**Background**
People who train at home with dumbbells need one bench for flat, incline and decline work and for sit-ups. It stands in a spare room or garage and is rolled aside afterwards. We want to sell an adjustable weight bench for this use, at 20,000 a year.

**Goals**
- The backrest holds flat, at about 30, 45 and 60 degrees, and near upright (75 degrees or more). It also declines by at least 15 degrees.
- The seat holds level, and raised by at least 15 degrees.
- For sit-ups the ankles are held against an upward pull of 500 N. The ankle hold comes off without tools.
- All settings are made by hand on the empty bench. Raising the backrest takes no more than 50 N at its top.
- One person can roll the bench away, lifting its front with no more than 150 N.
- Set flat, the lying surface is 420 to 540 mm above the floor.

**Constraints**
- Rated load: 300 kg, user and weights together, shared by seat and backrest. It must take 1.5 times this without lasting set.
- A user may put 130 kg on one front corner of the seat. The bench must not tip when someone sits on the seat's front edge.
- Ready for use, with the ankle hold on, it is at most 1,750 mm long and 750 mm wide.
- Mass: at most 32 kg.
- It stands without rocking on floors that are 5 mm out of level.
- Indoor use, with sweat, dust and knocks. The owner does not oil it.
- Factory cost: at most €80.

**Design reasoning**

**What the loads come to**

The 300 kg are 2,940 N. Lying flat, I put half of it, 1,470 N, on the backrest, 450 mm from its hinge: 660 N·m to hold. Sitting, I put 1,765 N on the seat, about 270 mm ahead of the hinge. The harshest local case is 1,275 N on a front corner of the seat, 110 mm off the middle.

**One bent tube instead of a floor frame**

A beam along the floor with an upright under the hinge needs about 1,165 + 350 mm of tube and a welded T where bending is highest. An inverted V does the same work with about 1.3 m of tube and one bend, and its rear slope can carry the backrest's settings. The €80 decides for the V.

The spine is 80 x 40 mm tube with 2 mm walls, in S355. With all 2,940 N at the hinge and the feet free to slide, the front feet carry 1,780 N at 540 mm. That is 960 N·m on a section modulus of 6,080 mm³, or about 160 MPa. Walls of 3 mm would add some 6 kg to about 13 kg of tube and break the mass limit.

The hinge stands 393 mm up. Half the rail (20) and the pad (54) put the lying surface at 467 mm.

**Feet beyond the seat's nose**

The level seat reaches about 485 mm ahead of the hinge, but the spine meets the front crossbar at 413 mm. A straight bar would leave the nose overhanging, so the front bar is bowed forward; the rear one is bowed backward. The front feet stand 540 mm ahead of the hinge and the rear feet 825 mm behind. The front pair stands 599 mm between centres, which takes 656 of the 750 mm allowed. Levelling feet take up uneven floors.

The wheels sit behind the rear feet, 3 mm off the floor, and take over at 8 degrees of tilt. The length limit leaves room for them there.

**Holding the backrest: prop and ladder**

A sector plate with a locking pin 100 mm from the hinge would see 660 / 0.1 = 6.6 kN, and half a millimetre of play would show as 4 mm at the head. A locking gas spring costs too much. A 415 mm prop, hinged 345 mm along the rails, has a lever of 225 mm in the flat setting and so carries 2.9 kN.

Its round foot rests on the spine against pairs of folded catches at 86, 60, 45, 30 and 0 degrees. Gravity keeps it there and load presses it into the corner between lip and spine, so no spring is needed. The lips stand 6.3 mm above the foot's centre.

For decline the prop folds between the rails, and two stops land on the middle catches at 17 degrees.

**Holding the seat: a notched slot**

A locking pin 60 mm from the hinge would take 1,765 x 270 / 60 = 7.9 kN. Instead, two links hang from the seat rails, 163 mm out, and carry a 12 mm pin in a slotted guide. With the seat level their lever is 109 mm, so the pin sees 4.4 kN. A notch at the slot's rear holds the seat at 18 degrees; the slot's front end holds it level.

The two seat rails lie only 50 mm apart. As separate levers, the corner load would put (110 + 25) / 50 = 2.7 times itself on the nearer one: 3,440 x 187 / 1,290 = 500 MPa. An angle-steel crossbar therefore closes the rails and their hub into a frame. I estimate 165 MPa with it, still to be tested.

**One shaft for both hinges**

The seat's hub turns between two 4 mm gussets and the backrest's hubs outside them, on one C45 shaft. The flat backrest pushes each end with about 1,135 N, 18 mm from the gusset's middle: 1,135 x 18 / 391 = 52 MPa. Flanged sintered-bronze bushes need no oiling by the owner.

**Ankle hold that lifts off**

A fork straddles a 40 mm post. Its open jaws sit on a fixed peg, and an 8 mm pin passes through 76 mm higher. The rollers are 290 mm ahead of the peg, so 500 N puts 500 x 290 / 76 = 1.9 kN on the pin across the post, or 2.0 kN with the pull along it. The post's walls see about 60 MPa in bearing on the pin, against a yield of 355. A ball pressed out by a spring alone, 1.1 mm proud in a hole with 0.5 mm play, might catch by only 0.6 mm, and the pin could work out during sit-ups. So it is a ball lock pin: its two balls stay locked out until the button in its head is pressed, and the 10.2 mm across them can't pass the 8.5 mm hole. Press the button, pull the pin and the brace lifts off.

The arm runs on past the rollers to a 220 mm pull bar, 175 mm ahead of the roller bar, by which the bench is lifted and rolled. The heaviest case is the backrest upright and the seat level. I estimate the centre of the 28.1 kg at 890 mm ahead of the rear feet's back edges, and the pull bar is 1,657 mm ahead of them: 28.1 x 9.81 x 890 / 1,657 = 148 N. Without the pull bar it would take about 190 N at the handle and 160 N at the roller bar. The lift puts 148 x 462 / 76 = 0.9 kN on the lock pin, less than half of what sit-ups do.

**Making 20,000 a year**

- Tubes are rolled sections, sawn, drilled and coped. Spine, floor bars and handle are CNC bent with one radius each.
- Gussets, links, brackets, catches, saddle and fork are stamped from 4 mm strip. Catches and fork need S355MC, the cold-forming grade.
- Frames are MIG welded in jigs and powder coated, which asks for vent holes and for masked bores and threads.
- Caps and plugs are moulded in TPE, wheels in PA6.
- Pads are routed plywood, moulded foam and stretched PU leather, stapled every 20 mm.

Screws, weld nuts, T-nuts, levelling feet, ball knob, ball lock pin and tether are bought. Steel sleeves keep the through screws from crushing the tubes.

**Order of assembly**

Weld and coat the frames; press in bushes and plugs; fit feet and wheels. Screw both floor bars to the spine. Set the seat carrier between the gussets, push the shaft through and add the back rails. Bolt on prop and links, then fit the slot pin and knob. Screw on the finished pads and the tie plate that joins back and head boards. Last come the brace, its pin and the tether.

**Check against the brief**

The model that follows doesn't yet have the change to the top catches and pads, nor thicker steel for 1.5 times the load. Both points hold up its release.

- Backrest settings: met, at 86, 60, 45, 30 and 0 degrees, with 17 of decline. Seat: met, at 0 and 18. Both are set by hand.
- Ankle hold: off without tools, met; 500 N met at pin and post by the sums above, the welds to be tested. The pin's locked balls keep it from working out during sit-ups.
- Raising the backrest: about 35 N estimated with the seat level, to be tested. Missed with the seat raised: the last degrees squeeze the foam and may pass 50 N, so the backrest is set first. The top catches must come nearer to 75 degrees and the pads be cut back at the hinge, by amounts still to be worked out; the gap between them grows.
- Lifting the front: not shown. The sum above gives 148 N at the pull bar, but from an estimated centre and with only 2 N to spare, so it is to be tested. If it passes 150 N, the bench must get lighter toward the front, as the length limit leaves just 10 mm for a longer arm. The owner's instructions say that the ankle hold stays on for rolling, as the pull bar comes off with it.
- Lying surface: met, 467 mm on the backrest and at most 488 mm on the seat.
- Rated load: met in the spine, with 160 MPa in a steel that yields at 355. The flat setting's catches take about 3 kN on their lips, half on each, 14 mm from the fin's middle: 1,500 x 14 / 80 = about 260 MPa in each fold, to be tested. 1.5 times: missed to the letter. Weld toes, the folds of the flat setting's catches and the rims of the seat rails' holes yield at the surface. I expect a set of a few hundredths of a millimetre, to be tested. I ask the buyer whether so small a set may remain; if not, these places need thicker steel, at more mass and cost.
- Corner load: to be tested. Tipping at the seat's front: met, with the feet 55 mm beyond the nose.
- Size: met, 1,740 mm from wheels to the arm's front end and 656 mm wide.
- Mass: I set out from 25 kg; the pieces add up to about 28.1 kg, within the limit, to be weighed.
- Uneven floor: met; the feet screw out 10 mm at the rear and 20 in front.
- Indoor use without oiling: to be tested. The frames are coated and the bushes are bronze, but the lock pin's holes are left bare and only greased at assembly.
- Cost: not costed, so the €80 isn't shown; parts and work must be priced before release. The single-bend spine, the stamped catches and a prop that needs no spring serve it.

Other points stay open. The prop's foot can pass a lip if the backrest is raised, by 2 degrees when flat and up to 9 near upright, and the prop lifted. If tests show that a knock can do this, the lips must be higher. The thin spacer that carries the links sees 2,190 x 3.5 / 129 = 60 MPa and deserves a test. The wheels may touch on deep carpet; there the rear feet are screwed out, by up to 10 mm. The prop bolt and the locknuts need spanners. The pull bar stands out ahead of the rollers, 360 mm up, where a shin may meet it. It is also 247 mm beyond the front feet's edges, and the empty bench's centre lies 520 mm behind them: 28.1 x 520 / 247 = 59 kg on the bar tips the bench. The owner's instructions forbid stepping or sitting on it, but that doesn't remove the hazard. I ask the buyer whether a fixed bar may stay; if not, it must slide in or fold away.

design.py (build123d, millimetres) builds the pieces and their assembly, and ends with product, the parts list, where each made piece names the folder of its shop programs. Part 1 of 2:

FILE: design.py
"""Flat, incline and decline weight bench. The rollers are at the front, toward +x."""

from functools import cache
from math import atan2, cos, degrees, radians, sin, sqrt, tan

from build123d import *


# Steel tubes: depth, width, corner radius
WALL = 2
SPINE, STABILIZER, RAIL, PROP = (40, 80, 8), (45, 45, 10), (40, 20, 4), (25, 25, 4)
GUIDE, POST, ARM, SEAT_RAIL = (75, 20, 4), (40, 40, 6), (50, 30, 6), (30, 20, 4)
PLATE, BEND_R = 4, 4
GAP, WELD_GAP, GRIP = 0.5, 0.25, 0.08  # a side: play between coated pieces, and round a tube that lies in its hole to be welded; on a diameter: oversize of what is pressed in
M8_HOLE, M8_CLOSE, JIG_HOLE, VENT = 9, 8.4, 5.5, 4
SLEEVE_D, SLEEVE_WALL, SLEEVE_HOLE = 12, 1.8, 12.5  # tube round the M8 screws, so that they clamp solid steel
WELD_NUTS = {8: (14, 6.5, 10.5, 0.9), 10: (17, 8, 12.5, 1.15)}  # DIN 929: flats, height, pilot and its hole, pilot's height

# Frame
PIVOT, APEX = Vector(0, 0, 393), Vector(19, 0, 357)
REAR_SLOPE, FRONT_SLOPE, SPINE_R, REAR_RUN, FRONT_RUN = 22, 39, 140, 826, 492
GUSSET = [(-71, -57, 12), (-9, 48, 28), (109, -77, 12), (84, -108, 8), (19, -55, 122), (-57, -86, 8)]  # x, z from the pivot, radius
CATCH_H, CATCH_GAP, CATCH_ROOT, LIP_R = 30, 40, 6, 3
CATCH_FIN = [(CATCH_ROOT, 0, 1.5), (CATCH_ROOT, -17, 5), (48, -6, 90), (85, 14, 7), (36, CATCH_H, 110)]
GUIDE_Z = 280.5
PEG, POST_LEAN, POST_TOP, PEG_D, PEG_L = Vector(348, 0, 234), 19, 95, 25, 54
LOCK_AT, LOCK_D, LOCK_HOLE, TETHER_AT = 76, 8, 8.5, -33  # along the post, from the peg; the lock pin's holes in post and fork are masked, and greased
HANDLE_KNEE, HANDLE_D, HANDLE_WALL, HANDLE_R, HANDLE_SLOPES = Vector(396, 0, 138), 16, 1.5, 80, (37, 85)
SADDLE_L, SADDLE_LEG, SADDLE_W, SADDLE_BOLT_Y = 140, 13, STABILIZER[1] + 2 * GAP, 53

# Base; a bow is half the straight middle, the bend's angle and the leg to the post's centre
BASE_Z, REAR_X, FRONT_X, BOW_R = 37, -752, 413, 135
REAR_BOW, FRONT_BOW = (40, 45, 47), (130, 50, 103)
FOOT_POST_D, FOOT_POST_H, FOOT_H, FOOT_D, FOOT_NUT_Z = 57, 67, 13, 48, 16
SPIGOT, SPIGOT_WALL, SPIGOT_L = (35, 75, 7), 4, 90
BEAD_ROOM = 4  # the spine ends this far from the rear stabilizer, clear of the spigot's 3 mm fillet weld
SIDE_SCREW_AT, TOP_SCREW_AT = 48, 58
WHEEL_D, WHEEL_W, WHEEL_Z, WHEEL_RECESS, WHEEL_WALL, WHEEL_RIBS = 62, 22, 34, 5, 3, 6
WHEEL_X = -868  # set back, so that the wheels take over from the feet at 8 degrees of tilt
BRACKET_Y, BRACKET_H = 96, 24

# Pivots
HUB_D, BUSH_D, BUSH_L, FLANGE_D, FLANGE_T, BORE, SHAFT_D = 32, 24, 11, 32, 1.5, 16, 15.85
BACK_HUB_D, BACK_HUB_L = RAIL[0] - 2 * WALL, RAIL[1] + 8  # it meets all four walls of the rail, with a land for the weld on each side
SHAFT_TAP, SPACER_BORE, BUSH_OUT = 24, 11, BUSH_D + GRIP

# Backrest
BACK_ANGLES, BACK_ANGLE, DECLINE = (86, 60, 45, 30, 0), 60, -17
UPRIGHT = 98  # the level seat stops the backrest, 3 degrees after the prop has cleared the top catch
BACK_RAIL_L, PROP_AT, PROP_L, PROP_FOOT_D, PROP_FOOT_L, PROP_FOOT_WALL = 816, 345, 415, 32, 72, 5
BACK_SCREWS, HEAD_SCREWS = (86, 486), (795,)
TIE_SCREWS, TIE_Y, TIE_EDGE, TIE_T = (470, 578), 26, 12, 2.5  # a plate between the rails joins the back and head boards
STOP = (10, 30, 38)  # flat bar: thickness, width, length

# Seat
SEAT_ANGLE, SEAT_RAIL_L, SEAT_SCREWS, LINK_AT, LINK_L, LINK_W = 18, 325, (101,), 163, 186, 38
CROSSBAR, CROSSBAR_L, CROSSBAR_BEVEL, CROSSBAR_SCREW = (45, 30, 4), 185, 60, (23, 70)  # angle steel across the rails' ends, under the seat's front
PIN_D, PIN_HEAD, PIN_HEAD_R, PIN_THREAD, PIN_NECK, KNOB_D, SLOT_W, SLOT_SLOPE = 12, (20, 4), 1.5, 14, 7.2, 30, 13, 13
PIN_KEY, PIN_SOCKET = 5, 4  # a hexagon socket holds the slot pin while the knob is drawn tight
NOTCH_Z, NOTCH_DEPTH = 272, 15
LINK_SLEEVE_D, LINK_SLEEVE_WALL = 18, 2.5

# Leg brace
FORK_TOP, FORK_JAW, ARM_AT, ARM_RISE, ARM_L, ARM_TIP = 93, 4, 63, 10, 250, 25
PULL_AT, PULL_L = 175, 220  # the bar to lift and roll the bench by: its distance ahead of the roller bar, and its length
BAR_D, BAR_L, ROLLER_D, ROLLER_END_D, ROLLER_L, ROLLER_CAP_D, ROLLER_DIMPLE = 25, 370, 102, 84, 173, 42, 5

# Pads: half plans (along, across, radius) and side views (along, up from the rails, radius)
COVER_T, WRAP, STAPLE_IN, STAPLE_PITCH, STAPLE_WIRE = 1, 18, 6, 20, 0.5
BOARD_T = {"back": 12, "head": 12, "seat": 18}
PAD_R, SEAM, BOARD_IN = 13, 4, 17
# The ends at the hinge are set back to clear the level seat; at 86 degrees the raised seat presses the backrest's foam
BACK_PLAN = [(44, 145, 30), (604, 145, 19), (496, 0, 70)]
BACK_SIDE = [(30, 0, 0), (640, 0, 0), (640, 54, 0), (100, 54, 120), (30, 26, 0)]
HEAD_PLAN = [(500, 0, 68), (607, 143, 30), (855, 112, 75)]
HEAD_SIDE = [(480, 0, 0), (880, 0, 0), (880, 52, 0), (480, 52, 0)]
SEAT_PLAN = [(20, 160, 0), (520, 186, 0), (520, 48, 0), (404, 48, 30)]
SEAT_SIDE = [(26, 0, 18), (388, 0, 40), (462, -42, 46), (507, 79, 48), (400, 80, 200), (295, 64, 300), (90, 55, 70)]
SEAT_BOARD = [(75, 145, 20), (455, 164, 20), (455, 64, 15), (388, 64, 15)]  # its ears bear the knees
SEAT_HEM = [(75, 145, 20), (375, 160, 20)]
NOSE_FOAM, NOSE_FOAM_Y = [(395, 48, 3), (455, 48, 20)], 112.5
TEE_D, TEE_L, TEE_FLANGE = 10, 10, (22, 1.5)

# Plugs
CAP_T, PLUG_L, PLUG_WALL, BARBS, BARB_L = 2, 12, 1.6, (3, 7), 3.5  # barbs below the cap
DOME = (22, 1.5)  # on the foot caps: radius, height


def way(angle):
    """The direction that rises by angle from +x, in the side view."""
    return Vector(cos(radians(angle)), 0, sin(radians(angle)))


def slope(v):
    return degrees(atan2(v.Z, v.X))


def stand(point, angle=0):
    return Pos(point) * Rot(0, -angle, 0)


def cross(p, a, q, b):
    """Where the line through p at angle a meets the line through q at angle b."""
    return p + way(a) * ((q - p).dot(way(b + 90)) / way(a).dot(way(b + 90)))


def reach(centre, length, q, angle):
    """The furthest point, on the line through q at angle, that lies length from centre."""
    return q + way(angle) * ((centre - q).dot(way(angle)) + sqrt(length**2 - (centre - q).dot(way(angle + 90)) ** 2))


def prop_hinge(angle):
    return PIVOT + way(180 - angle) * PROP_AT


def prop_foot(angle, lift=0):
    """The centre of the prop's foot, on the spine or lift above it."""
    return reach(prop_hinge(angle), PROP_L, REAR_TOP + way(90 + REAR_SLOPE) * (PROP_FOOT_D / 2 + lift), 180 + REAR_SLOPE)


def link_hinge(angle):
    return PIVOT + way(angle) * LINK_AT


def post_centre(bow):
    half, angle, leg = bow
    a = radians(angle)
    return BOW_R * (1 - cos(a)) + leg * sin(a), half + BOW_R * sin(a) + leg * cos(a)


# Places that follow from the sizes
REAR_TOP, FRONT_TOP = APEX + way(90 + REAR_SLOPE) * SPINE[0] / 2, APEX + way(90 - FRONT_SLOPE) * SPINE[0] / 2
REAR_END, FRONT_END = APEX - way(REAR_SLOPE) * REAR_RUN, APEX + way(-FRONT_SLOPE) * FRONT_RUN
SPIGOT_ORIGIN = REAR_END + way(90 + REAR_SLOPE) * (SPINE[0] / 2 - WALL - SPIGOT[0] / 2)  # the top screw draws it against the spine's upper wall
REAR_SEAT, FRONT_SEAT = Vector(REAR_X, 0, BASE_Z), Vector(FRONT_X, 0, BASE_Z)
CATCHES = [cross(prop_foot(a) - Vector(PROP_FOOT_D / 2, 0, 0), 90, REAR_TOP, REAR_SLOPE) for a in BACK_ANGLES]
POST_UP = 90 - POST_LEAN
POST_FOOT = (cross(PEG, POST_UP, FRONT_TOP, -FRONT_SLOPE) - PEG).dot(way(POST_UP))
GUIDE_START = cross(Vector(0, 0, GUIDE_Z), 0, FRONT_TOP, -FRONT_SLOPE)
GUIDE_L = (cross(GUIDE_START, 0, PEG - way(-POST_LEAN) * POST[0] / 2, POST_UP) - GUIDE_START).X
HANDLE_ENDS = [cross(HANDLE_KNEE, -HANDLE_SLOPES[0], PEG + way(-POST_LEAN) * POST[0] / 2, POST_UP) - HANDLE_KNEE,
               cross(HANDLE_KNEE, -HANDLE_SLOPES[1], FRONT_TOP, -FRONT_SLOPE) - HANDLE_KNEE]
NOTCH = reach(link_hinge(SEAT_ANGLE), LINK_L, Vector(0, 0, NOTCH_Z), 0)
SLOT_START = NOTCH + way(100) * NOTCH_DEPTH
SLOT_END = reach(link_hinge(0), LINK_L, SLOT_START, -SLOT_SLOPE)
SIDE_Y = SPINE[1] / 2
BACK_Y = SIDE_Y + PLATE + GAP + FLANGE_T + BACK_HUB_L / 2
SHAFT_L = 2 * (BACK_Y + BACK_HUB_L / 2 + FLANGE_T + GAP / 2)
PROP_SPACER_L = 2 * BACK_Y + RAIL[1]  # the spacers pass through both rails, so that the bolts don't crush them
PROP_HUB_L, SEAT_HUB_L = (room - 2 * (GAP + FLANGE_T) for room in (2 * BACK_Y - RAIL[1], SPINE[1]))
LINK_Y = GUIDE[1] / 2 + GAP
SEAT_Y = LINK_Y + PLATE + GAP + RAIL[1] / 2
LINK_SPACER_L, PIN_L = 2 * SEAT_Y + RAIL[1], 2 * (LINK_Y + PLATE + GAP)
FORK_IN, JAW_R = POST[0] / 2 + GAP, PEG_D / 2 + GAP
FORK_SIDE = [(JAW_R, -FORK_JAW, 1.5), (JAW_R, JAW_R, PEG_D / 2), (-JAW_R, JAW_R, PEG_D / 2),
             (-JAW_R, -FORK_JAW, 1.5), (-21, -FORK_JAW, 3), (-21, 52, 30), (-12, FORK_TOP, 6)]
ARM_MITRE = ARM_RISE + POST_LEAN
BRACKET_L = REAR_X - BOW_R + sqrt((BOW_R - STABILIZER[1] / 2) ** 2 - (BRACKET_Y + PLATE - REAR_BOW[0]) ** 2) - WHEEL_X
BRACKET = [(BRACKET_L, -BRACKET_H / 2, 2), (BRACKET_L, BRACKET_H / 2, 2), (-BRACKET_H / 2, BRACKET_H / 2, 10), (-BRACKET_H / 2, -BRACKET_H / 2, 10)]
LINK = [(-26, 0, 13.5), (4, -LINK_W / 2, 12), (LINK_L + 15, -LINK_W / 2, 14), (LINK_L + 15, LINK_W / 2, 14), (4, LINK_W / 2, 12)]
NUT_PLATE_D = FOOT_POST_D - 2 * WALL - 0.4
NUT_PLATE_Z = FOOT_NUT_Z + WELD_NUTS[10][1] - WELD_NUTS[10][3]
AXLE_L = WHEEL_W - WHEEL_RECESS + 2 * GAP
BACK_HOLES, HEAD_HOLES, TIE_HOLES, SEAT_HOLES, CROSSBAR_HOLES = ([(x, s * y) for x in xs for s in (-1, 1)] for xs, y in (
    (BACK_SCREWS, BACK_Y), (HEAD_SCREWS, BACK_Y), (TIE_SCREWS, TIE_Y), (SEAT_SCREWS, SEAT_Y), ([SEAT_RAIL_L + CROSSBAR_SCREW[0]], CROSSBAR_SCREW[1])))
LOW = (Align.CENTER, Align.CENTER, Align.MIN)
HIGH = (Align.CENTER, Align.CENTER, Align.MAX)


def inset(corners, by):
    """The corners (x, y, radius) of the outline that runs by inside the given one."""
    points = [Vector(x, y) for x, y, _ in corners]
    inward = 1 if sum(p.cross(q).Z for p, q in zip(points, points[1:] + points)) > 0 else -1
    moved = []
    for before, p, after, (*_, r) in zip(points[-1:] + points, points, points[1:] + points, corners):
        a, b = (Vector(0, 0, inward).cross(v).normalized() for v in (p - before, after - p))
        q = p + (a + b) * (by / (1 + a.dot(b)))
        moved.append((q.X, q.Y, r and max(r - by if a.cross(b).Z * inward > 0 else r + by, 2)))
    return moved


def outline(corners):
    """A face through corners (x, y, radius)."""
    with BuildSketch() as sketch:
        with BuildLine():
            Polyline([c[:2] for c in corners], close=True)
        make_face()
        for x, y, r in corners:
            if r:
                fillet(sketch.vertices().sort_by_distance((x, y, 0))[0], r)
    return sketch.sketch


def mirrored(half):
    return half + [(x, -y, r) for x, y, r in reversed(half) if y]


def ring(size, wall=WALL):
    """The section of a rectangular tube."""
    depth, width, r = size
    with BuildSketch() as sketch:
        RectangleRounded(depth, width, r)
        RectangleRounded(depth - 2 * wall, width - 2 * wall, r - wall, mode=Mode.SUBTRACT)
    return sketch.sketch


def across(point, angle=0):
    """The plane square to a tube that runs at angle; the tube's depth lies in the side view."""
    return Plane(point, x_dir=way(angle + 90), z_dir=way(angle))


def tube(size, start, end, wall=WALL):
    """A rectangular tube along x."""
    with BuildPart() as part:
        with BuildSketch(across((start, 0, 0))):
            add(ring(size, wall))
        extrude(amount=end - start)
    return part.part


def pipe(d, wall, length):
    """A round tube along z, centred."""
    with BuildPart() as part:
        Cylinder(d / 2, length)
        Hole(d / 2 - wall)
    return part.part


def sleeve(length):
    return pipe(SLEEVE_D, SLEEVE_WALL, length)


def cross_holes(d, *points):
    """Holes along y through the piece that is being built."""
    with BuildSketch(Plane.XZ) as sketch:
        with Locations(*points):
            Circle(d / 2)
    extrude(sketch.sketch, amount=100, both=True, mode=Mode.SUBTRACT)


def cope(centre, width, r):
    """Cuts the seat for a stabilizer or saddle."""
    with BuildSketch(Plane.XZ) as sketch:
        with Locations((centre.X, centre.Z)):
            RectangleRounded(width, width, r)
    extrude(sketch.sketch, amount=100, both=True, mode=Mode.SUBTRACT)


# Frame
SIDE_SCREW, TOP_SCREW = (start - APEX + way(REAR_SLOPE) * at for start, at in ((SPIGOT_ORIGIN, SIDE_SCREW_AT), (REAR_END, TOP_SCREW_AT)))
SPINE_JIG = [CATCHES[1] + Vector(30, 0, -4) - APEX, way(-FRONT_SLOPE) * 92]  # jig holes under a catch and the gussets
REAR_COPE = (REAR_SEAT - APEX, STABILIZER[0] + 2 * BEAD_ROOM, STABILIZER[2] + BEAD_ROOM)
FRONT_COPE = (FRONT_SEAT + Vector(0, 0, (STABILIZER[0] - SADDLE_W) / 2) - APEX, SADDLE_W + 2 * PLATE, STABILIZER[2] + PLATE)


def make_spine():
    with BuildPart() as part:
        with BuildLine():
            FilletPolyline(REAR_END - APEX, (0, 0, 0), FRONT_END - APEX, radius=SPINE_R)
        with BuildSketch(across(REAR_END - APEX, REAR_SLOPE)):
            add(ring(SPINE))
        sweep()
        cope(*REAR_COPE)
        cope(*FRONT_COPE)
        cross_holes(M8_HOLE, (SIDE_SCREW.X, SIDE_SCREW.Z))
        cross_holes(JIG_HOLE, *[(p.X, p.Z) for p in SPINE_JIG])
        with Locations(stand(TOP_SCREW, REAR_SLOPE)):
            Cylinder(M8_HOLE / 2, SPINE[0], align=LOW, mode=Mode.SUBTRACT)
    return part.part


def flat(corners, thickness, holes):
    """A stamped plate with holes (x, y, diameter)."""
    with BuildPart() as part:
        extrude(outline(corners), thickness, dir=(0, 0, 1))
        for x, y, d in holes:
            with Locations((x, y)):
                Hole(d / 2)
    return part.part


GUSSET_HOLES = [(0, 0, BORE + 0.1)]


def make_gusset():
    return flat(GUSSET, PLATE, GUSSET_HOLES)


def make_right_catch():
    """A fin that guides the prop's foot, and an inturned lip that bears it. The origin lies on the spine, in the lip's face."""
    with BuildPart() as part:
        with BuildSketch(Plane.XY.offset(-CATCH_H)):
            add(outline([(-PLATE, CATCH_GAP / 2, 0), (-PLATE, SIDE_Y + PLATE, 2 * PLATE), (100, SIDE_Y + PLATE, 0), (100, SIDE_Y, 0), (0, SIDE_Y, PLATE), (0, CATCH_GAP / 2, 0)]))
        extrude(amount=3 * CATCH_H, dir=(0, 0, 1))
        with BuildSketch(Plane.XZ):
            add(outline([(-2 * PLATE, 0, 0), *CATCH_FIN, (-2 * PLATE, CATCH_H, 0)]))
        extrude(amount=100, both=True, mode=Mode.INTERSECT)
        fillet(part.edges().filter_by(Axis.X).group_by(Axis.Y)[0], LIP_R)
    return part.part


def make_left_catch():
    with BuildPart() as part:
        add(make_right_catch().mirror(Plane.XZ))
    return part.part


SLOT_PATH = [((p - GUIDE_START).X, (p - GUIDE_START).Z) for p in (NOTCH, SLOT_START, SLOT_END)]


def make_guide():
    with BuildPart() as part:
        add(tube(GUIDE, -GUIDE[0], GUIDE_L + GUIDE[0]))
        split(bisect_by=across((0, 0, 0), 90 - FRONT_SLOPE))
        split(bisect_by=across((GUIDE_L, 0, 0), 180 - POST_LEAN))
        with BuildSketch(Plane.XZ):
            for (x0, z0), (x1, z1) in zip(SLOT_PATH, SLOT_PATH[1:]):
                SlotCenterPoint(((x0 + x1) / 2, (z0 + z1) / 2), (x1, z1), SLOT_W)
        extrude(amount=GUIDE[1], both=True, mode=Mode.SUBTRACT)
    return part.part


TETHER_PILOT = 3.5


def make_post():
    with BuildPart() as part:
        add(tube(POST, POST_FOOT - POST[0], POST_TOP))
        split(bisect_by=across((POST_FOOT, 0, 0), POST_LEAN - FRONT_SLOPE))
        cross_holes(PEG_D + 2 * WELD_GAP, (0, WELD_GAP))  # the peg bears on the hole's front, where the jaws push it
        cross_holes(LOCK_HOLE, (LOCK_AT, 0))
        with Locations(Plane.XZ * Pos(TETHER_AT, 0)):
            Cylinder(TETHER_PILOT / 2, POST[1], align=LOW, mode=Mode.SUBTRACT)
    return part.part


def make_peg():
    return pipe(PEG_D, WALL, PEG_L)


HANDLE_STOCK = [end + end.normalized() * HANDLE_D * 0.75 for end in HANDLE_ENDS]
HANDLE_VENT = HANDLE_ENDS[1] * 0.7


def make_handle():
    with BuildPart() as part:
        with BuildLine():
            FilletPolyline(HANDLE_STOCK[0], (0, 0, 0), HANDLE_STOCK[1], radius=HANDLE_R)
        with BuildSketch(across(HANDLE_STOCK[0], -HANDLE_SLOPES[0])):
            Circle(HANDLE_D / 2)
            Circle(HANDLE_D / 2 - HANDLE_WALL, mode=Mode.SUBTRACT)
        sweep()
        split(bisect_by=across(HANDLE_ENDS[0], -POST_LEAN))
        split(bisect_by=across(HANDLE_ENDS[1], 90 - FRONT_SLOPE))
        with Locations(Plane(HANDLE_VENT, z_dir=(0, 1, 0))):
            Cylinder(VENT / 2, HANDLE_D, align=LOW, mode=Mode.SUBTRACT)  # weld vent
    return part.part


def channel(half, top, leg, r):
    """A folded U: inside half wide, its web's inside at top, its legs down to leg."""
    return outline([(-half, leg, 0), (-half, top, r), (half, top, r), (half, leg, 0),
                    (half + PLATE, leg, 0), (half + PLATE, top + PLATE, r + PLATE), (-half - PLATE, top + PLATE, r + PLATE), (-half - PLATE, leg, 0)])


def make_saddle():
    with BuildPart() as part:
        with BuildSketch(Plane.YZ):
            add(channel(SADDLE_W / 2, STABILIZER[0] / 2, -SADDLE_LEG, STABILIZER[2]))
        extrude(amount=SADDLE_L / 2, both=True)
        fillet(part.edges().filter_by(Axis.Y).group_by(Axis.Z)[0], BEND_R)
        cross_holes(M8_HOLE, (-SADDLE_BOLT_Y, 0), (SADDLE_BOLT_Y, 0))
    return part.part


# Base
LEG_SHORT = 16  # the bent tube ends this far from the post's centre, before it is coped
FRONT_JIG, REAR_JIG = ([(x, k * y) for k in (-1, 0, 1)] for x, y in ((0, 64), (-8, 26)))  # jig and vent holes under saddle and spine


def bow_points(bow):
    half, angle, _ = bow
    knee = Vector(0, half + BOW_R * tan(radians(angle / 2)))
    end = Vector(post_centre(bow)) - Vector(sin(radians(angle)), cos(radians(angle))) * LEG_SHORT
    return [end, knee, -knee, Vector(end.X, -end.Y)]


def stabilizer(bow):
    points, (x, y) = bow_points(bow), post_centre(bow)
    with BuildPart() as part:
        with BuildLine():
            FilletPolyline(points, radius=BOW_R)
        with BuildSketch(Plane(points[0], x_dir=(0, 0, 1), z_dir=points[1] - points[0])):
            add(ring(STABILIZER))
        sweep()
        with Locations((x, y), (x, -y)):
            Cylinder(FOOT_POST_D / 2, FOOT_POST_H, mode=Mode.SUBTRACT)
    return part.part

def make_front_stabilizer():
    with BuildPart() as part:
        add(stabilizer(FRONT_BOW))
        with Locations(*[Plane.YZ * Pos(y, 0) for y in (-SADDLE_BOLT_Y, SADDLE_BOLT_Y)]):
            Cylinder(SLEEVE_HOLE / 2, 2 * STABILIZER[1], mode=Mode.SUBTRACT)
        with Locations(*FRONT_JIG):
            Hole(JIG_HOLE / 2)
    return part.part


def make_saddle_sleeve():
    return sleeve(STABILIZER[1])


def make_rear_stabilizer():
    with BuildPart() as part:
        add(stabilizer(REAR_BOW))
        with Locations(*REAR_JIG):
            Hole(JIG_HOLE / 2)
    return part.part


def make_spigot():
    with BuildPart() as part:
        add(tube(SPIGOT, 0, SPIGOT_L, SPIGOT_WALL))
        with Locations(stand(SPIGOT_ORIGIN, REAR_SLOPE).inverse() * stand(REAR_SEAT)):
            add(tube_room(), mode=Mode.SUBTRACT)
        cross_holes(WELD_NUTS[8][2], (SIDE_SCREW_AT, 0))
        with Locations((TOP_SCREW_AT, 0)):
            Cylinder(WELD_NUTS[8][2] / 2, SPIGOT[0], align=LOW, mode=Mode.SUBTRACT)
    return part.part


def tube_room():
    with BuildPart() as part:
        with BuildSketch(Plane.XZ):
            RectangleRounded(*STABILIZER)
        extrude(amount=SPINE[1], both=True)
    return part.part


def make_foot_post():
    return pipe(FOOT_POST_D, WALL, FOOT_POST_H)

def make_nut_plate():
    return pipe(NUT_PLATE_D, (NUT_PLATE_D - WELD_NUTS[10][2]) / 2, PLATE)


BRACKET_HOLES = [(0, 0, M8_CLOSE)]


def make_wheel_bracket():
    return flat(BRACKET, PLATE, BRACKET_HOLES)


def make_wheel():
    """A smooth face with a recess for the axle screw; cored and ribbed from the bracket's side."""
    r, bore, w, lean = WHEEL_D / 2, SLEEVE_D / 2 + 0.2, WHEEL_WALL, WHEEL_W * tan(radians(1))
    with BuildPart() as part:
        with BuildSketch(Plane.XZ):
            add(outline([(bore, 0, 0), (r - lean, 0, 3), (r, WHEEL_W, 0), (r - w + lean, WHEEL_W, 0), (r - w - lean, w, 1),
                         (13.2, w, 1), (11.7, WHEEL_RECESS + w, 1), (bore + w + lean, WHEEL_RECESS + w, 1), (bore + w, WHEEL_W, 0), (bore + lean / 2, WHEEL_W, 0)]))
        revolve(axis=Axis.Z)
        with BuildSketch(Plane.XY.offset(w / 2)):  # ribs
            with PolarLocations((r + bore) / 2, WHEEL_RIBS):
                Rectangle(r - bore - w, 2)
        extrude(amount=WHEEL_W - w, taper=1)
        Cone(11, 9.5, WHEEL_RECESS, align=LOW, mode=Mode.SUBTRACT)
        fillet(part.edges().sort_by_distance((9.5, 0, WHEEL_RECESS))[0], 1)
    return part.part


def make_axle():
    return sleeve(AXLE_L)


# Pivots
def hub(length, d=HUB_D):
    return pipe(d, (d - BUSH_D) / 2, length)


def make_back_hub():
    return hub(BACK_HUB_L, BACK_HUB_D)


def make_seat_hub():
    return hub(SEAT_HUB_L)


def make_prop_hub():
    return hub(PROP_HUB_L)


def make_bush():
    with BuildPart() as part:
        Cylinder(FLANGE_D / 2, FLANGE_T, align=LOW)
        Cylinder(BUSH_OUT / 2, BUSH_L, align=HIGH)
        chamfer(part.edges().sort_by(Axis.Z)[0], 0.5)
        Hole(BORE / 2)
    return part.part


def make_shaft():
    with BuildPart() as part:
        Cylinder(SHAFT_D / 2, SHAFT_L)
        chamfer(part.edges().filter_by(GeomType.CIRCLE), 0.5)
        with Locations(Pos(0, 0, SHAFT_L / 2), Pos(0, 0, -SHAFT_L / 2) * Rot(180, 0, 0)):
            Cylinder(5, SHAFT_TAP, align=HIGH, mode=Mode.SUBTRACT)
            Cylinder(4.25, SHAFT_TAP + 5, align=HIGH, mode=Mode.SUBTRACT)
    return part.part


def make_prop_spacer():
    return pipe(SHAFT_D, (SHAFT_D - SPACER_BORE) / 2, PROP_SPACER_L)


def make_link_spacer():
    return sleeve(LINK_SPACER_L)


# Backrest and seat
BACK_RAIL_START, SEAT_RAIL_START = 3, 6.5  # the sawn ends, before they are coped to the hubs


def rail(size, start, length, hub_d, hinge, hole, screws):
    with BuildPart() as part:
        add(tube(size, start, length))
        cross_holes(hub_d, (0, 0))
        cross_holes(hole, (hinge, 0))
        with Locations(*[(x, 0) for x in screws]):
            Cylinder(M8_HOLE / 2, size[0], mode=Mode.SUBTRACT)
            Cylinder(SLEEVE_HOLE / 2, size[0], align=HIGH, mode=Mode.SUBTRACT)
    return part.part


def make_back_rail():
    return rail(RAIL, BACK_RAIL_START, BACK_RAIL_L, BACK_HUB_D, PROP_AT, BORE, BACK_SCREWS + HEAD_SCREWS)


def make_seat_rail():
    return rail(SEAT_RAIL, SEAT_RAIL_START, SEAT_RAIL_L, HUB_D, LINK_AT, SLEEVE_HOLE, SEAT_SCREWS)


def make_crossbar():
    """Closes the seat rails and makes them share a load on one side; the pad lies on z = 0."""
    (width, depth, wall), (y, x) = CROSSBAR, CROSSBAR_SCREW
    with BuildPart() as part:
        with BuildSketch(Plane.YZ):
            Polygon((0, 0), (width, 0), (width, wall), (wall, wall), (wall, depth), (0, depth), align=None)
        extrude(amount=CROSSBAR_L / 2, both=True)
        split(bisect_by=across((-CROSSBAR_L / 2, 0, 0), -CROSSBAR_BEVEL))
        split(bisect_by=across((CROSSBAR_L / 2, 0, 0), 180 + CROSSBAR_BEVEL))
        with Locations((-x, y), (x, y)):
            Hole(M8_HOLE / 2)
    return part.part


TIE = mirrored([(TIE_SCREWS[0] - TIE_EDGE, TIE_Y + TIE_EDGE, 10), (TIE_SCREWS[1] + TIE_EDGE, TIE_Y + TIE_EDGE, 10)])


def make_tie():
    return flat(TIE, TIE_T, [(x, y, M8_HOLE) for x, y in TIE_HOLES])


def make_back_sleeve():
    return sleeve(RAIL[0] - WALL)


def make_seat_sleeve():
    return sleeve(SEAT_RAIL[0] - WALL)


def make_stop():
    """Its mitred end lands flat on the middle catch in decline."""
    with BuildPart() as part:
        with Locations((0, 0, STOP[2])):
            Box(STOP[0], STOP[1], 2 * STOP[2], align=HIGH)
        split(bisect_by=across((0, 0, 0), 90 - DECLINE))
    return part.part


PROP_STOCK, PROP_VENT = (11, PROP_L - 11), 30  # the sawn ends leave a land at each cope


def make_prop():
    with BuildPart() as part:
        add(tube(PROP, *PROP_STOCK))
        cross_holes(HUB_D, (0, 0))
        cross_holes(PROP_FOOT_D, (PROP_L, 0))
        with Locations((PROP_VENT, 0)):
            Cylinder(VENT / 2, PROP[0], align=HIGH, mode=Mode.SUBTRACT)  # weld vent
    return part.part


def make_prop_foot():
    return pipe(PROP_FOOT_D, PROP_FOOT_WALL, PROP_FOOT_L)


LINK_HOLES = [(x, 0, SLEEVE_HOLE) for x in (0, LINK_L)]


def make_link():
    return flat(LINK, PLATE, LINK_HOLES)


def make_link_sleeve():
    return pipe(LINK_SLEEVE_D, LINK_SLEEVE_WALL, 2 * LINK_Y)


def make_slot_pin():
    with BuildPart() as part:
        Cylinder(PIN_HEAD[0] / 2, PIN_HEAD[1], align=LOW)
        fillet(part.edges().sort_by(Axis.Z)[-1], PIN_HEAD_R)
        Cylinder(PIN_D / 2, PIN_L, align=HIGH)
        Cylinder(PIN_NECK / 2, PIN_L + 2, align=HIGH)
        with Locations((0, 0, -PIN_L - 1.5)):
            Cylinder(4, PIN_THREAD - 1.5, align=HIGH)  # M8, for a DIN 319 ball knob, which is thread-locked against the shoulder
        with BuildSketch(Plane.XY.offset(PIN_HEAD[1])):
            RegularPolygon(PIN_KEY / 2, 6, major_radius=False)
        extrude(amount=-PIN_SOCKET, mode=Mode.SUBTRACT)
    return part.part


# Leg brace
def make_fork():
    """Its jaws sit on the peg; x runs up the post and the web lies toward -z."""
    with BuildPart() as part:
        with BuildSketch(Plane((-FORK_JAW, 0, 0), x_dir=(0, -1, 0), z_dir=(1, 0, 0))):
            add(channel(FORK_IN, FORK_IN, -POST[0], BEND_R))
        extrude(amount=FORK_JAW + FORK_TOP, dir=(1, 0, 0))
        with BuildSketch(Plane.XZ):
            add(outline([(-FORK_JAW, -POST[0], 0), *[(s, -t, r) for t, s, r in FORK_SIDE], (FORK_TOP, -POST[0], 0)]))
        extrude(amount=POST[1], both=True, mode=Mode.INTERSECT)
        cross_holes(LOCK_HOLE, (LOCK_AT, 0))
    return part.part


def make_arm():
    with BuildPart() as part:
        add(tube(ARM, -ARM[0], ARM_L + PULL_AT + ARM_TIP))
        split(bisect_by=across((0, 0, 0), -ARM_MITRE))
        cross_holes(BAR_D + 2 * WELD_GAP, (ARM_L, WELD_GAP), (ARM_L + PULL_AT, WELD_GAP))
    return part.part


def make_roller_bar():
    return pipe(BAR_D, WALL, BAR_L)


def make_pull_bar():
    """Its ends take the peg's plugs."""
    return pipe(PEG_D, WALL, PULL_L)


def make_roller():
    bore, end = BAR_D / 2 - 1, ROLLER_L / 2
    with BuildPart() as part:
        with BuildSketch(Plane.XZ) as sketch:
            with BuildLine():
                ThreePointArc((ROLLER_END_D / 2, -end), (ROLLER_D / 2, 0), (ROLLER_END_D / 2, end))
                Polyline((ROLLER_END_D / 2, end), (ROLLER_CAP_D / 2 + 7, end), (ROLLER_CAP_D / 2 + 1, end - ROLLER_DIMPLE), (bore, end - ROLLER_DIMPLE), (bore, -end), (ROLLER_END_D / 2, -end))
            make_face()
            fillet(sketch.vertices().group_by(Axis.X)[-1], 8)
        revolve(axis=Axis.Z)
    return part.part


# Moulded plugs: the cap stands on z = 0, and two soft ring barbs on the skirt are squeezed by bite in the tube under it
def plug(size, cap=None, wall=WALL, bite=0.6):
    depth, width, r = size

    def section(grow):
        return Circle(r + grow) if depth == 2 * r else RectangleRounded(depth + 2 * grow, width + 2 * grow, max(r + grow, 1))

    with BuildPart() as part:
        with BuildSketch():
            Circle(cap / 2) if cap else section(-0.2)
        extrude(amount=CAP_T)
        fillet(part.edges().group_by(Axis.Z)[-1], 1)
        with BuildSketch():
            section(GRIP / 2 - wall)
        extrude(amount=-PLUG_L)
        chamfer(part.edges().group_by(Axis.Z)[0], 0.5)
        for z in BARBS:
            with BuildSketch(Plane((0, 0, -z), x_dir=(1, 0, 0), z_dir=(0, 0, -1))):
                section(bite - wall)
            extrude(amount=BARB_L, taper=15)
        with BuildSketch(Plane.XY.offset(-PLUG_L)):
            section(-wall - PLUG_WALL)
        extrude(amount=PLUG_L, taper=1, mode=Mode.SUBTRACT)
        fillet(part.edges(Select.LAST).group_by(Axis.Z)[-1], 0.5)
    return part.part


def make_back_plug():
    return plug(RAIL)


def make_post_plug():
    return plug(POST)


def make_arm_plug():
    return plug(ARM)


def make_peg_plug():
    return plug((PEG_D, PEG_D, PEG_D / 2))


def make_prop_plug():
    return plug((PROP_FOOT_D, PROP_FOOT_D, PROP_FOOT_D / 2), wall=PROP_FOOT_WALL)


def make_roller_cap():
    return plug((BAR_D, BAR_D, BAR_D / 2), ROLLER_CAP_D)


def make_foot_cap():
    with BuildPart() as part:
        add(plug((FOOT_POST_D, FOOT_POST_D, FOOT_POST_D / 2), bite=0.9))
        with Locations((0, 0, CAP_T + 0.3)):
            Torus(FOOT_POST_D / 2 - 5, 1, mode=Mode.SUBTRACT)  # the ring round the cap's face
        with BuildSketch(Plane.XZ):
            with BuildLine():
                TangentArc((0, CAP_T + DOME[1]), (DOME[0], CAP_T), tangent=(1, 0))
                Polyline((DOME[0], CAP_T), (0, CAP_T), (0, CAP_T + DOME[1]))
            make_face()
        revolve(axis=Axis.Z)
    return part.part


# Pads: a board in a pocket of the foam, a cover that wraps under it, and a backing inside the wrap
PADS = {"back": (BACK_PLAN, BACK_SIDE, BACK_HOLES + TIE_HOLES[:2]), "head": (HEAD_PLAN, HEAD_SIDE, HEAD_HOLES + TIE_HOLES[2:]), "seat": (SEAT_PLAN, SEAT_SIDE, SEAT_HOLES + CROSSBAR_HOLES)}
BOARDS = {"back": inset(mirrored(BACK_PLAN), BOARD_IN), "head": inset(mirrored(HEAD_PLAN), BOARD_IN), "seat": mirrored(SEAT_BOARD)}
HEMS = {**BOARDS, "seat": mirrored(SEAT_HEM)}  # the outlines that the covers wrap round


def panel(name, plan_in, side_in, r):
    plan, side, _ = PADS[name]
    with BuildPart() as part:
        with BuildSketch():
            add(outline(inset(mirrored(plan), plan_in)))
        extrude(amount=200, both=True)
        with BuildSketch(Plane.XZ):
            add(outline(inset(side, side_in)))
        extrude(amount=300, both=True, mode=Mode.INTERSECT)
        fillet(part.edges(Select.NEW), r)
    return part.part


@cache
def cushion(name, under):
    """The top panel and the side panels swell apart, and the seam lies in the crease between them."""
    with BuildPart() as part:
        add(panel(name, under + SEAM, under, PAD_R - under))
        add(panel(name, under, under + SEAM, PAD_R - under))
    return part.part


def hem(name, by):
    return outline(inset(HEMS[name], by))


def board(name):
    with BuildPart() as part:
        with BuildSketch():
            add(outline(BOARDS[name]))
            with Locations(*PADS[name][2]):
                Circle(TEE_D / 2, mode=Mode.SUBTRACT)
        extrude(amount=BOARD_T[name], dir=(0, 0, 1))
    return part.part


def foam(name):
    with BuildPart() as part:
        add(cushion(name, COVER_T))
        extrude(Pos(0, 0, COVER_T + BOARD_T[name]) * outline(BOARDS[name]), 60, dir=(0, 0, -1), mode=Mode.SUBTRACT)
        with Locations(*[(x, y, COVER_T + BOARD_T[name]) for x, y in PADS[name][2]]):
            Cone(TEE_FLANGE[0] / 2 + 2, TEE_FLANGE[0] / 2 + 1, 4, align=LOW, mode=Mode.SUBTRACT)
    return part.part


def opening(name):
    """The cover's edge is trimmed at 45 degrees."""
    with BuildPart() as part:
        loft([Pos(0, 0, z) * hem(name, WRAP - z) for z in (-COVER_T, 2 * COVER_T)], ruled=True)
    return part.part


@cache
def cover(name):
    with BuildPart() as part:
        add(cushion(name, 0))
        add(cushion(name, COVER_T), mode=Mode.SUBTRACT)
        add(opening(name), mode=Mode.SUBTRACT)
    return part.part


NOSE_SEAM = Plane.XY.offset(-0.02)
BACKINGS = {name: inset(HEMS[name], WRAP + GAP) for name in PADS}


def backing(name):
    return flat(BACKINGS[name], COVER_T, [(x, y, M8_CLOSE) for x, y in PADS[name][2]])


def make_back_board():
    return board("back")


def make_back_foam():
    return foam("back")


def make_back_cover():
    return cover("back")


def make_head_board():
    return board("head")


def make_head_foam():
    return foam("head")


def make_head_cover():
    return cover("head")


def make_seat_board():
    return board("seat")


def make_seat_foam():
    return foam("seat")


def make_nose_foam():
    """Fills the knee roll under each ear of the board."""
    with BuildPart() as part:
        with BuildSketch(Plane.XZ):
            add(outline(inset(SEAT_SIDE, COVER_T)))
        extrude(amount=NOSE_FOAM_Y, both=True)
        with BuildSketch(Plane.XY.offset(COVER_T)):
            add(outline(mirrored(NOSE_FOAM)))
        extrude(amount=60, dir=(0, 0, -1), mode=Mode.INTERSECT)
    return part.part


def make_seat_cover():
    with BuildPart() as part:
        add(cover("seat"))
        split(bisect_by=NOSE_SEAM)
    return part.part


def make_nose_cover():
    """Sewn on under the seat's nose."""
    with BuildPart() as part:
        add(cover("seat"))
        split(bisect_by=NOSE_SEAM, keep=Keep.BOTTOM)
    return part.part


def make_back_backing():
    return backing("back")


def make_head_backing():
    return backing("head")


def make_seat_backing():
    return backing("seat")


# Bought parts
def make_screw(d, length):
    """ISO 7380 button head."""
    head, high, key = {8: (14, 4.4, 5), 10: (17.5, 5.5, 6)}[d]
    with BuildPart() as part:
        with BuildSketch(Plane.XZ):
            with BuildLine():
                Polyline((0.2 * head, high), (0, high), (0, -length), (d / 2 - 0.6, -length), (d / 2, 0.6 - length), (d / 2, 0), (head / 2, 0), (head / 2, 0.15 * high))
                RadiusArc((head / 2, 0.15 * high), (0.2 * head, high), -0.6 * head)
            make_face()
        revolve(axis=Axis.Z)
        with BuildSketch(Plane.XY.offset(high)):
            RegularPolygon(key / 2, 6, major_radius=False)
        extrude(amount=-0.55 * high, mode=Mode.SUBTRACT)
    return part.part


def make_prop_bolt():
    """ISO 4017 M10 x 160."""
    with BuildPart() as part:
        with BuildSketch():
            RegularPolygon(8, 6, major_radius=False)
        extrude(amount=6.4)
        Cylinder(5, 160, align=HIGH)
    return part.part


WASHERS = {8: (8.4, 16, 1.6), "wide 8": (8.4, 24, 2), 10: (10.5, 24, 2)}


def make_washer(d):
    bore, outside, thick = WASHERS[d]
    with BuildPart() as part:
        Cylinder(outside / 2, thick, align=LOW)
        Hole(bore / 2)
    return part.part


def make_locknut(d):
    flats, hexagon, high = {8: (13, 6.8, 9.2), 10: (16, 8.4, 11.4)}[d]
    with BuildPart() as part:
        with BuildSketch():
            RegularPolygon(flats / 2, 6, major_radius=False)
        extrude(amount=hexagon)
        Cylinder(flats * 0.47, high, align=LOW)
        fillet(part.edges().sort_by(Axis.Z)[-1], 1)
        Hole(d / 2)
    return part.part


def make_weld_nut(d):
    flats, high, pilot, sunk = WELD_NUTS[d]
    with BuildPart() as part:
        with BuildSketch():
            RegularPolygon(flats / 2, 6, major_radius=False)
        extrude(amount=high - sunk)
        Cylinder(pilot / 2 - 0.05, sunk, align=HIGH)
        Hole(d / 2)
    return part.part


def make_tee_nut():
    with BuildPart() as part:
        Cylinder(TEE_FLANGE[0] / 2, TEE_FLANGE[1], align=LOW)  # its four prongs, which bite into the board, are left off
        Cylinder(TEE_D / 2 + GRIP / 2, TEE_L, align=HIGH)
        Hole(4)
    return part.part


def make_staple():
    with BuildPart() as part:
        Box(10, 1, STAPLE_WIRE, align=LOW)
        with GridLocations(10 - STAPLE_WIRE, 0, 2, 1):
            Box(STAPLE_WIRE, 1, 8, align=HIGH)
    return part.part


STUD_L = 30


def make_foot():
    with BuildPart() as part:
        Cone(FOOT_D / 2, FOOT_D / 2 - 3, FOOT_H - 1, align=LOW)
        fillet(part.edges().filter_by(GeomType.CIRCLE), 1.5)
        Cylinder(10, FOOT_NUT_Z, align=LOW)
        Cylinder(5, FOOT_NUT_Z + STUD_L, align=LOW)
    return part.part


def make_knob():
    with BuildPart() as part:
        with Locations((0, 0, 0.43 * KNOB_D)):
            Sphere(KNOB_D / 2)
        split(bisect_by=Plane.XY)
        Cylinder(4, PIN_THREAD + 3, align=LOW, mode=Mode.SUBTRACT)
        Cylinder(4.3, 2, align=LOW, mode=Mode.SUBTRACT)
    return part.part


LOCK_GRIP = 2 * (FORK_IN + PLATE)
BALL_D, BALL_OUT, BALL_AT = 3.5, 1.1, 51.5  # a grip of 50

def make_lock_pin():
    with BuildPart() as part:
        with BuildSketch(Plane.XZ):
            add(outline([(0, -LOCK_GRIP - 9, 0), (LOCK_D / 2, -LOCK_GRIP - 9, 1.5), (LOCK_D / 2, 0, 0), (7.5, 0, 0), (7.5, 3, 1), (3, 3, 0), (3, 7, 0), (6, 7, 0), (6, 12, 3), (2.5, 12, 0), (2.5, 13.5, 0), (0, 13.5, 0)]))  # the button stands on the head
        revolve(axis=Axis.Z)
        with Locations(Plane.YZ * Pos(0, -BALL_AT)):
            Cylinder(BALL_D / 2 + 0.05, 2 * LOCK_D, mode=Mode.SUBTRACT)  # its staked rims are left off
    return part.part


def make_lock_ball():
    with BuildPart() as part:
        Sphere(BALL_D / 2)
    return part.part


def make_ferrule():
    with BuildPart() as part:
        with BuildSketch():
            SlotOverall(7, 4.5)
        extrude(amount=5, both=True)
    return part.part


def make_tether_screw():
    with BuildPart() as part:
        Cylinder(4, 3.4, align=LOW)
        fillet(part.edges().sort_by(Axis.Z)[-1], 1.6)
        Cylinder(2.1, 6.1, align=HIGH)
        with Locations((0, 0, -6.1)):
            Cone(0.4, 2.1, 3.4, align=HIGH)
        with PolarLocations(0, 2, angular_range=180):
            with Locations((0, 0, 3.4)):
                Box(4, 1, 3, mode=Mode.SUBTRACT)
    return part.part


def make_tether_eye():
    with BuildPart() as part:
        Cylinder(4.5, 1, align=LOW)
        with Locations((11, 0, 0)):
            Box(16, 4, 1, align=LOW)
        with Locations((13, 0, 2.5)):
            Cylinder(2.4, 14, rotation=(0, 90, 0))
        Hole(2.2)
    return part.part


if __name__ == "__main__":
    def out(side, y, place=Location()):
        """At y from the middle of place, with z pointing out to that side."""
        return place * Pos(0, side * y, 0) * Rot(-90 * side, 0, 0)

    def plate(side, y, place):
        """A stamped plate that stands in the side view, its inner face at y."""
        return place * Pos(0, side * y + PLATE * (side > 0), 0) * Rot(90, 0, 0)

    def on(place, d):
        return place * Pos(0, 0, WASHERS[d][2])

    sides = (-1, 1)
    along_y, along_x = Rot(90, 0, 0), Rot(0, 90, 0)
    pivot, post, spigot = stand(PIVOT), stand(PEG, POST_UP), stand(SPIGOT_ORIGIN, REAR_SLOPE)
    back, seat = stand(PIVOT, -BACK_ANGLE) * Rot(0, 0, 180), stand(PIVOT, SEAT_ANGLE)

    prop = stand(prop_hinge(BACK_ANGLE), slope(prop_foot(BACK_ANGLE) - prop_hinge(BACK_ANGLE)))
    link = stand(link_hinge(SEAT_ANGLE), slope(NOTCH - link_hinge(SEAT_ANGLE)))
    arm = stand(PEG + way(POST_UP) * ARM_AT + way(-POST_LEAN) * (FORK_IN + PLATE), ARM_RISE)
    bar, pull, foot, wheel = arm * Pos(ARM_L, 0, 0), arm * Pos(ARM_L + PULL_AT, 0, 0), prop * Pos(PROP_L, 0, 0), Pos(WHEEL_X, 0, WHEEL_Z)
    back_pad, seat_pad = back * Pos(0, 0, RAIL[0] / 2), seat * Pos(0, 0, SEAT_RAIL[0] / 2)
    feet = [Pos(x + k * post_centre(bow)[0], s * post_centre(bow)[1], 0) for x, k, bow in ((REAR_X, -1, REAR_BOW), (FRONT_X, 1, FRONT_BOW)) for s in sides]
    landing = CATCHES[2] + Vector(-PLATE / 2, 0, CATCH_H) - PIVOT
    stop = back * Pos(landing.dot(way(180 - DECLINE)), 0, landing.dot(way(90 - DECLINE)))
    rails = [back * Pos(0, -s * BACK_Y, 0) for s in sides]
    pads = {"back": back_pad, "head": back_pad, "seat": seat_pad}
    tee_nuts = [pad * Pos(x, y, COVER_T + BOARD_T[name]) for name, pad in pads.items() for x, y in PADS[name][2]]
    back_screws, tie_screws, seat_screws, crossbar_screws = ([pad * Pos(x, y, -under) * Rot(180, 0, 0) for x, y in holes] for pad, under, holes in (
        (back_pad, RAIL[0], BACK_HOLES + HEAD_HOLES), (back_pad, TIE_T, TIE_HOLES), (seat_pad, SEAT_RAIL[0], SEAT_HOLES), (seat_pad, CROSSBAR[2], CROSSBAR_HOLES)))
    spine_screws = [*[out(s, SIDE_Y, spigot * Pos(SIDE_SCREW_AT, 0, 0)) for s in sides], spigot * Pos(TOP_SCREW_AT, 0, SPIGOT[0] / 2 + WALL)]
    spigot_nuts = [p * Pos(0, 0, -WALL - play - SPIGOT_WALL) * Rot(180, 0, 0) for p, play in zip(spine_screws, (GAP, GAP, 0))]
    saddle_heads, saddle_nuts = ([Pos(FRONT_X + k * (SADDLE_W / 2 + PLATE), s * SADDLE_BOLT_Y, BASE_Z) * Rot(0, 90 * k, 0) for s in sides] for k in (1, -1))
    axle_heads = [out(s, BRACKET_Y - AXLE_L, wheel) * Rot(180, 0, 0) for s in sides]
    axle_nuts = [out(s, BRACKET_Y + PLATE, wheel) for s in sides]
    shaft_ends = [out(s, SHAFT_L / 2, pivot) for s in sides]
    prop_head, prop_nut = (out(s, BACK_Y + RAIL[1] / 2, prop) for s in sides)
    link_head, link_nut = (out(s, SEAT_Y + RAIL[1] / 2, link) for s in sides)
    bushes = [out(s, y, place) for place, y in ((pivot, BACK_Y + BACK_HUB_L / 2), (pivot, SEAT_HUB_L / 2), (prop, PROP_HUB_L / 2)) for s in sides]
    bushes += [out(s, BACK_Y - BACK_HUB_L / 2, pivot) * Rot(180, 0, 0) for s in sides]
    lock, tether = out(-1, LOCK_GRIP / 2, post * Pos(LOCK_AT, 0, 0)), out(-1, POST[1] / 2, post * Pos(TETHER_AT, 0, 0)) * Rot(0, 0, -52)
    loop = stand(lock.position + Vector(0, -5, 0), -70)

    def stapled(name):
        """Places all round the cover's wrap; the crowns are driven flush into it."""
        line = Pos(0, 0, STAPLE_WIRE) * hem(name, STAPLE_IN).wire()
        count = round(line.length / STAPLE_PITCH)
        return [Location(Plane(line @ (k / count), x_dir=line % (k / count), z_dir=(0, 0, -1))) for k in range(count)]

    staples = [(name, pad * place) for name, pad in pads.items() for place in stapled(name)]

    def copies(piece, places):
        return [place * piece for place in places]

    assembly = Compound(children=[
        Pos(APEX) * make_spine(),  # Spine
        *copies(make_gusset(), [plate(s, SIDE_Y, pivot) for s in sides]),  # Gusset
        *copies(make_left_catch(), map(Pos, CATCHES)),  # Left catch
        *copies(make_right_catch(), map(Pos, CATCHES)),  # Right catch
        Pos(GUIDE_START) * make_guide(),  # Guide
        post * make_post(),  # Post
        post * along_y * make_peg(),  # Peg
        Pos(HANDLE_KNEE) * make_handle(),  # Handle
        Pos(FRONT_SEAT) * Rot(0, 0, 90) * make_saddle(),  # Saddle
        post * Pos(POST_TOP, 0, 0) * along_x * make_post_plug(),  # Post plug
        *copies(make_peg_plug(), [out(s, length / 2, place) for place, length in ((post, PEG_L), (pull, PULL_L)) for s in sides]),  # Peg plug
        Pos(REAR_SEAT) * Rot(0, 0, 180) * make_rear_stabilizer(),  # Rear stabilizer
        Pos(FRONT_SEAT) * make_front_stabilizer(),  # Front stabilizer
        spigot * make_spigot(),  # Spigot
        *copies(make_foot_post(), [p * Pos(0, 0, FOOT_H + FOOT_POST_H / 2) for p in feet]),  # Foot post
        *copies(make_nut_plate(), [p * Pos(0, 0, NUT_PLATE_Z + PLATE / 2) for p in feet]),  # Nut plate
        *copies(make_foot_cap(), [p * Pos(0, 0, FOOT_H + FOOT_POST_H) for p in feet]),  # Foot cap
        *copies(make_foot(), feet),  # Foot
        *copies(make_wheel_bracket(), [plate(s, BRACKET_Y, wheel) for s in sides]),  # Wheel bracket
        *copies(make_wheel(), [out(s, BRACKET_Y - GAP - WHEEL_W, wheel) for s in sides]),  # Wheel
        *copies(make_axle(), [out(s, BRACKET_Y - AXLE_L / 2, wheel) for s in sides]),  # Axle
        pivot * along_y * make_shaft(),  # Pivot shaft
        *copies(make_bush(), bushes),  # Bush
        *copies(make_back_rail(), rails),  # Back rail
        *copies(make_back_hub(), [out(s, BACK_Y, pivot) for s in sides]),  # Back hub
        *copies(make_stop(), [stop * Pos(0, -s * (BACK_Y - (RAIL[1] + STOP[1]) / 2), 0) for s in sides]),  # Decline stop
        prop * make_prop(),  # Prop
        prop * along_y * make_prop_hub(),  # Prop hub
        prop * along_y * make_prop_spacer(),  # Prop spacer
        foot * along_y * make_prop_foot(),  # Prop foot
        *copies(make_prop_plug(), [out(s, PROP_FOOT_L / 2, foot) for s in sides]),  # Prop plug
        *copies(make_seat_rail(), [seat * Pos(0, s * SEAT_Y, 0) for s in sides]),  # Seat rail
        pivot * along_y * make_seat_hub(),  # Seat hub
        seat_pad * Pos(SEAT_RAIL_L, 0, 0) * Rot(180, 0, -90) * make_crossbar(),  # Crossbar
        *copies(make_back_plug(), [p * Pos(BACK_RAIL_L, 0, 0) * along_x for p in rails]),  # Back plug
        *copies(make_link(), [plate(s, LINK_Y, link) for s in sides]),  # Link
        link * along_y * make_link_sleeve(),  # Link sleeve
        link * along_y * make_link_spacer(),  # Link spacer
        out(1, PIN_L / 2, stand(NOTCH)) * make_slot_pin(),  # Slot pin
        out(-1, PIN_L / 2, stand(NOTCH)) * make_knob(),  # Knob
        post * make_fork(),  # Fork
        arm * make_arm(),  # Arm
        pull * Pos(ARM_TIP, 0, 0) * along_x * make_arm_plug(),  # Arm plug
        bar * along_y * make_roller_bar(),  # Roller bar
        pull * along_y * make_pull_bar(),  # Pull bar
        *copies(make_roller(), [out(s, BAR_L / 2 + ROLLER_DIMPLE - ROLLER_L / 2, bar) for s in sides]),  # Roller
        *copies(make_roller_cap(), [out(s, BAR_L / 2, bar) for s in sides]),  # Roller cap
        lock * make_lock_pin(),  # Lock pin
        *copies(make_lock_ball(), [lock * Pos(s * (LOCK_D / 2 + BALL_OUT - BALL_D / 2), 0, -BALL_AT) for s in (1, -1)]),  # Lock ball
        loop * Pos(24, 0, 0) * along_x * make_ferrule(),  # Ferrule
        tether * make_tether_eye(),  # Tether eye
        tether * Pos(0, 0, 1) * make_tether_screw(),  # Tether screw
        back_pad * Pos(0, 0, COVER_T) * make_back_board(),  # Back board
        back_pad * make_back_foam(),  # Back foam
        back_pad * make_back_cover(),  # Back cover
        back_pad * make_back_backing(),  # Back backing
        back_pad * Pos(0, 0, COVER_T) * make_head_board(),  # Head board
        back_pad * make_head_foam(),  # Head foam
        back_pad * make_head_cover(),  # Head cover
        back_pad * make_head_backing(),  # Head backing
        back_pad * Pos(0, 0, -TIE_T) * make_tie(),  # Tie plate
        seat_pad * Pos(0, 0, COVER_T) * make_seat_board(),  # Seat board
        seat_pad * make_seat_foam(),  # Seat foam
        *copies(make_nose_foam(), [seat_pad * Pos(0, s * NOSE_FOAM_Y, 0) for s in sides]),  # Nose foam
        seat_pad * make_seat_cover(),  # Seat cover
        seat_pad * make_nose_cover(),  # Nose cover
        seat_pad * make_seat_backing(),  # Seat backing
        *copies(make_staple(), [place for _, place in staples]),  # Staple
        *copies(make_tee_nut(), tee_nuts),  # Tee nut
        *copies(make_back_sleeve(), [p * Pos(0, 0, (WALL - RAIL[0]) / 2) for p in back_screws]),  # Back sleeve
        *copies(make_seat_sleeve(), [p * Pos(0, 0, (WALL - SEAT_RAIL[0]) / 2) for p in seat_screws]),  # Seat sleeve
        *copies(make_saddle_sleeve(), [Pos(FRONT_X, s * SADDLE_BOLT_Y, BASE_Z) * along_x for s in sides]),  # Saddle sleeve
        *copies(make_weld_nut(8), spigot_nuts),  # Weld nut M8
        *copies(make_weld_nut(10), [p * Pos(0, 0, NUT_PLATE_Z) * Rot(180, 0, 0) for p in feet]),  # Weld nut M10
        *copies(make_screw(8, 55), [on(p, 8) for p in back_screws]),  # Back screw
        *copies(make_screw(8, 16), [on(p, 8) for p in tie_screws]),  # Tie screw
        *copies(make_screw(8, 50), [on(p, 8) for p in seat_screws]),  # Seat screw
        *copies(make_screw(8, 25), [on(p, 8) for p in crossbar_screws]),  # Crossbar screw
        *copies(make_screw(8, 16), [on(p, "wide 8") for p in spine_screws]),  # Spine screw

        *copies(make_screw(8, 70), [on(p, 8) for p in saddle_heads]),  # Saddle bolt
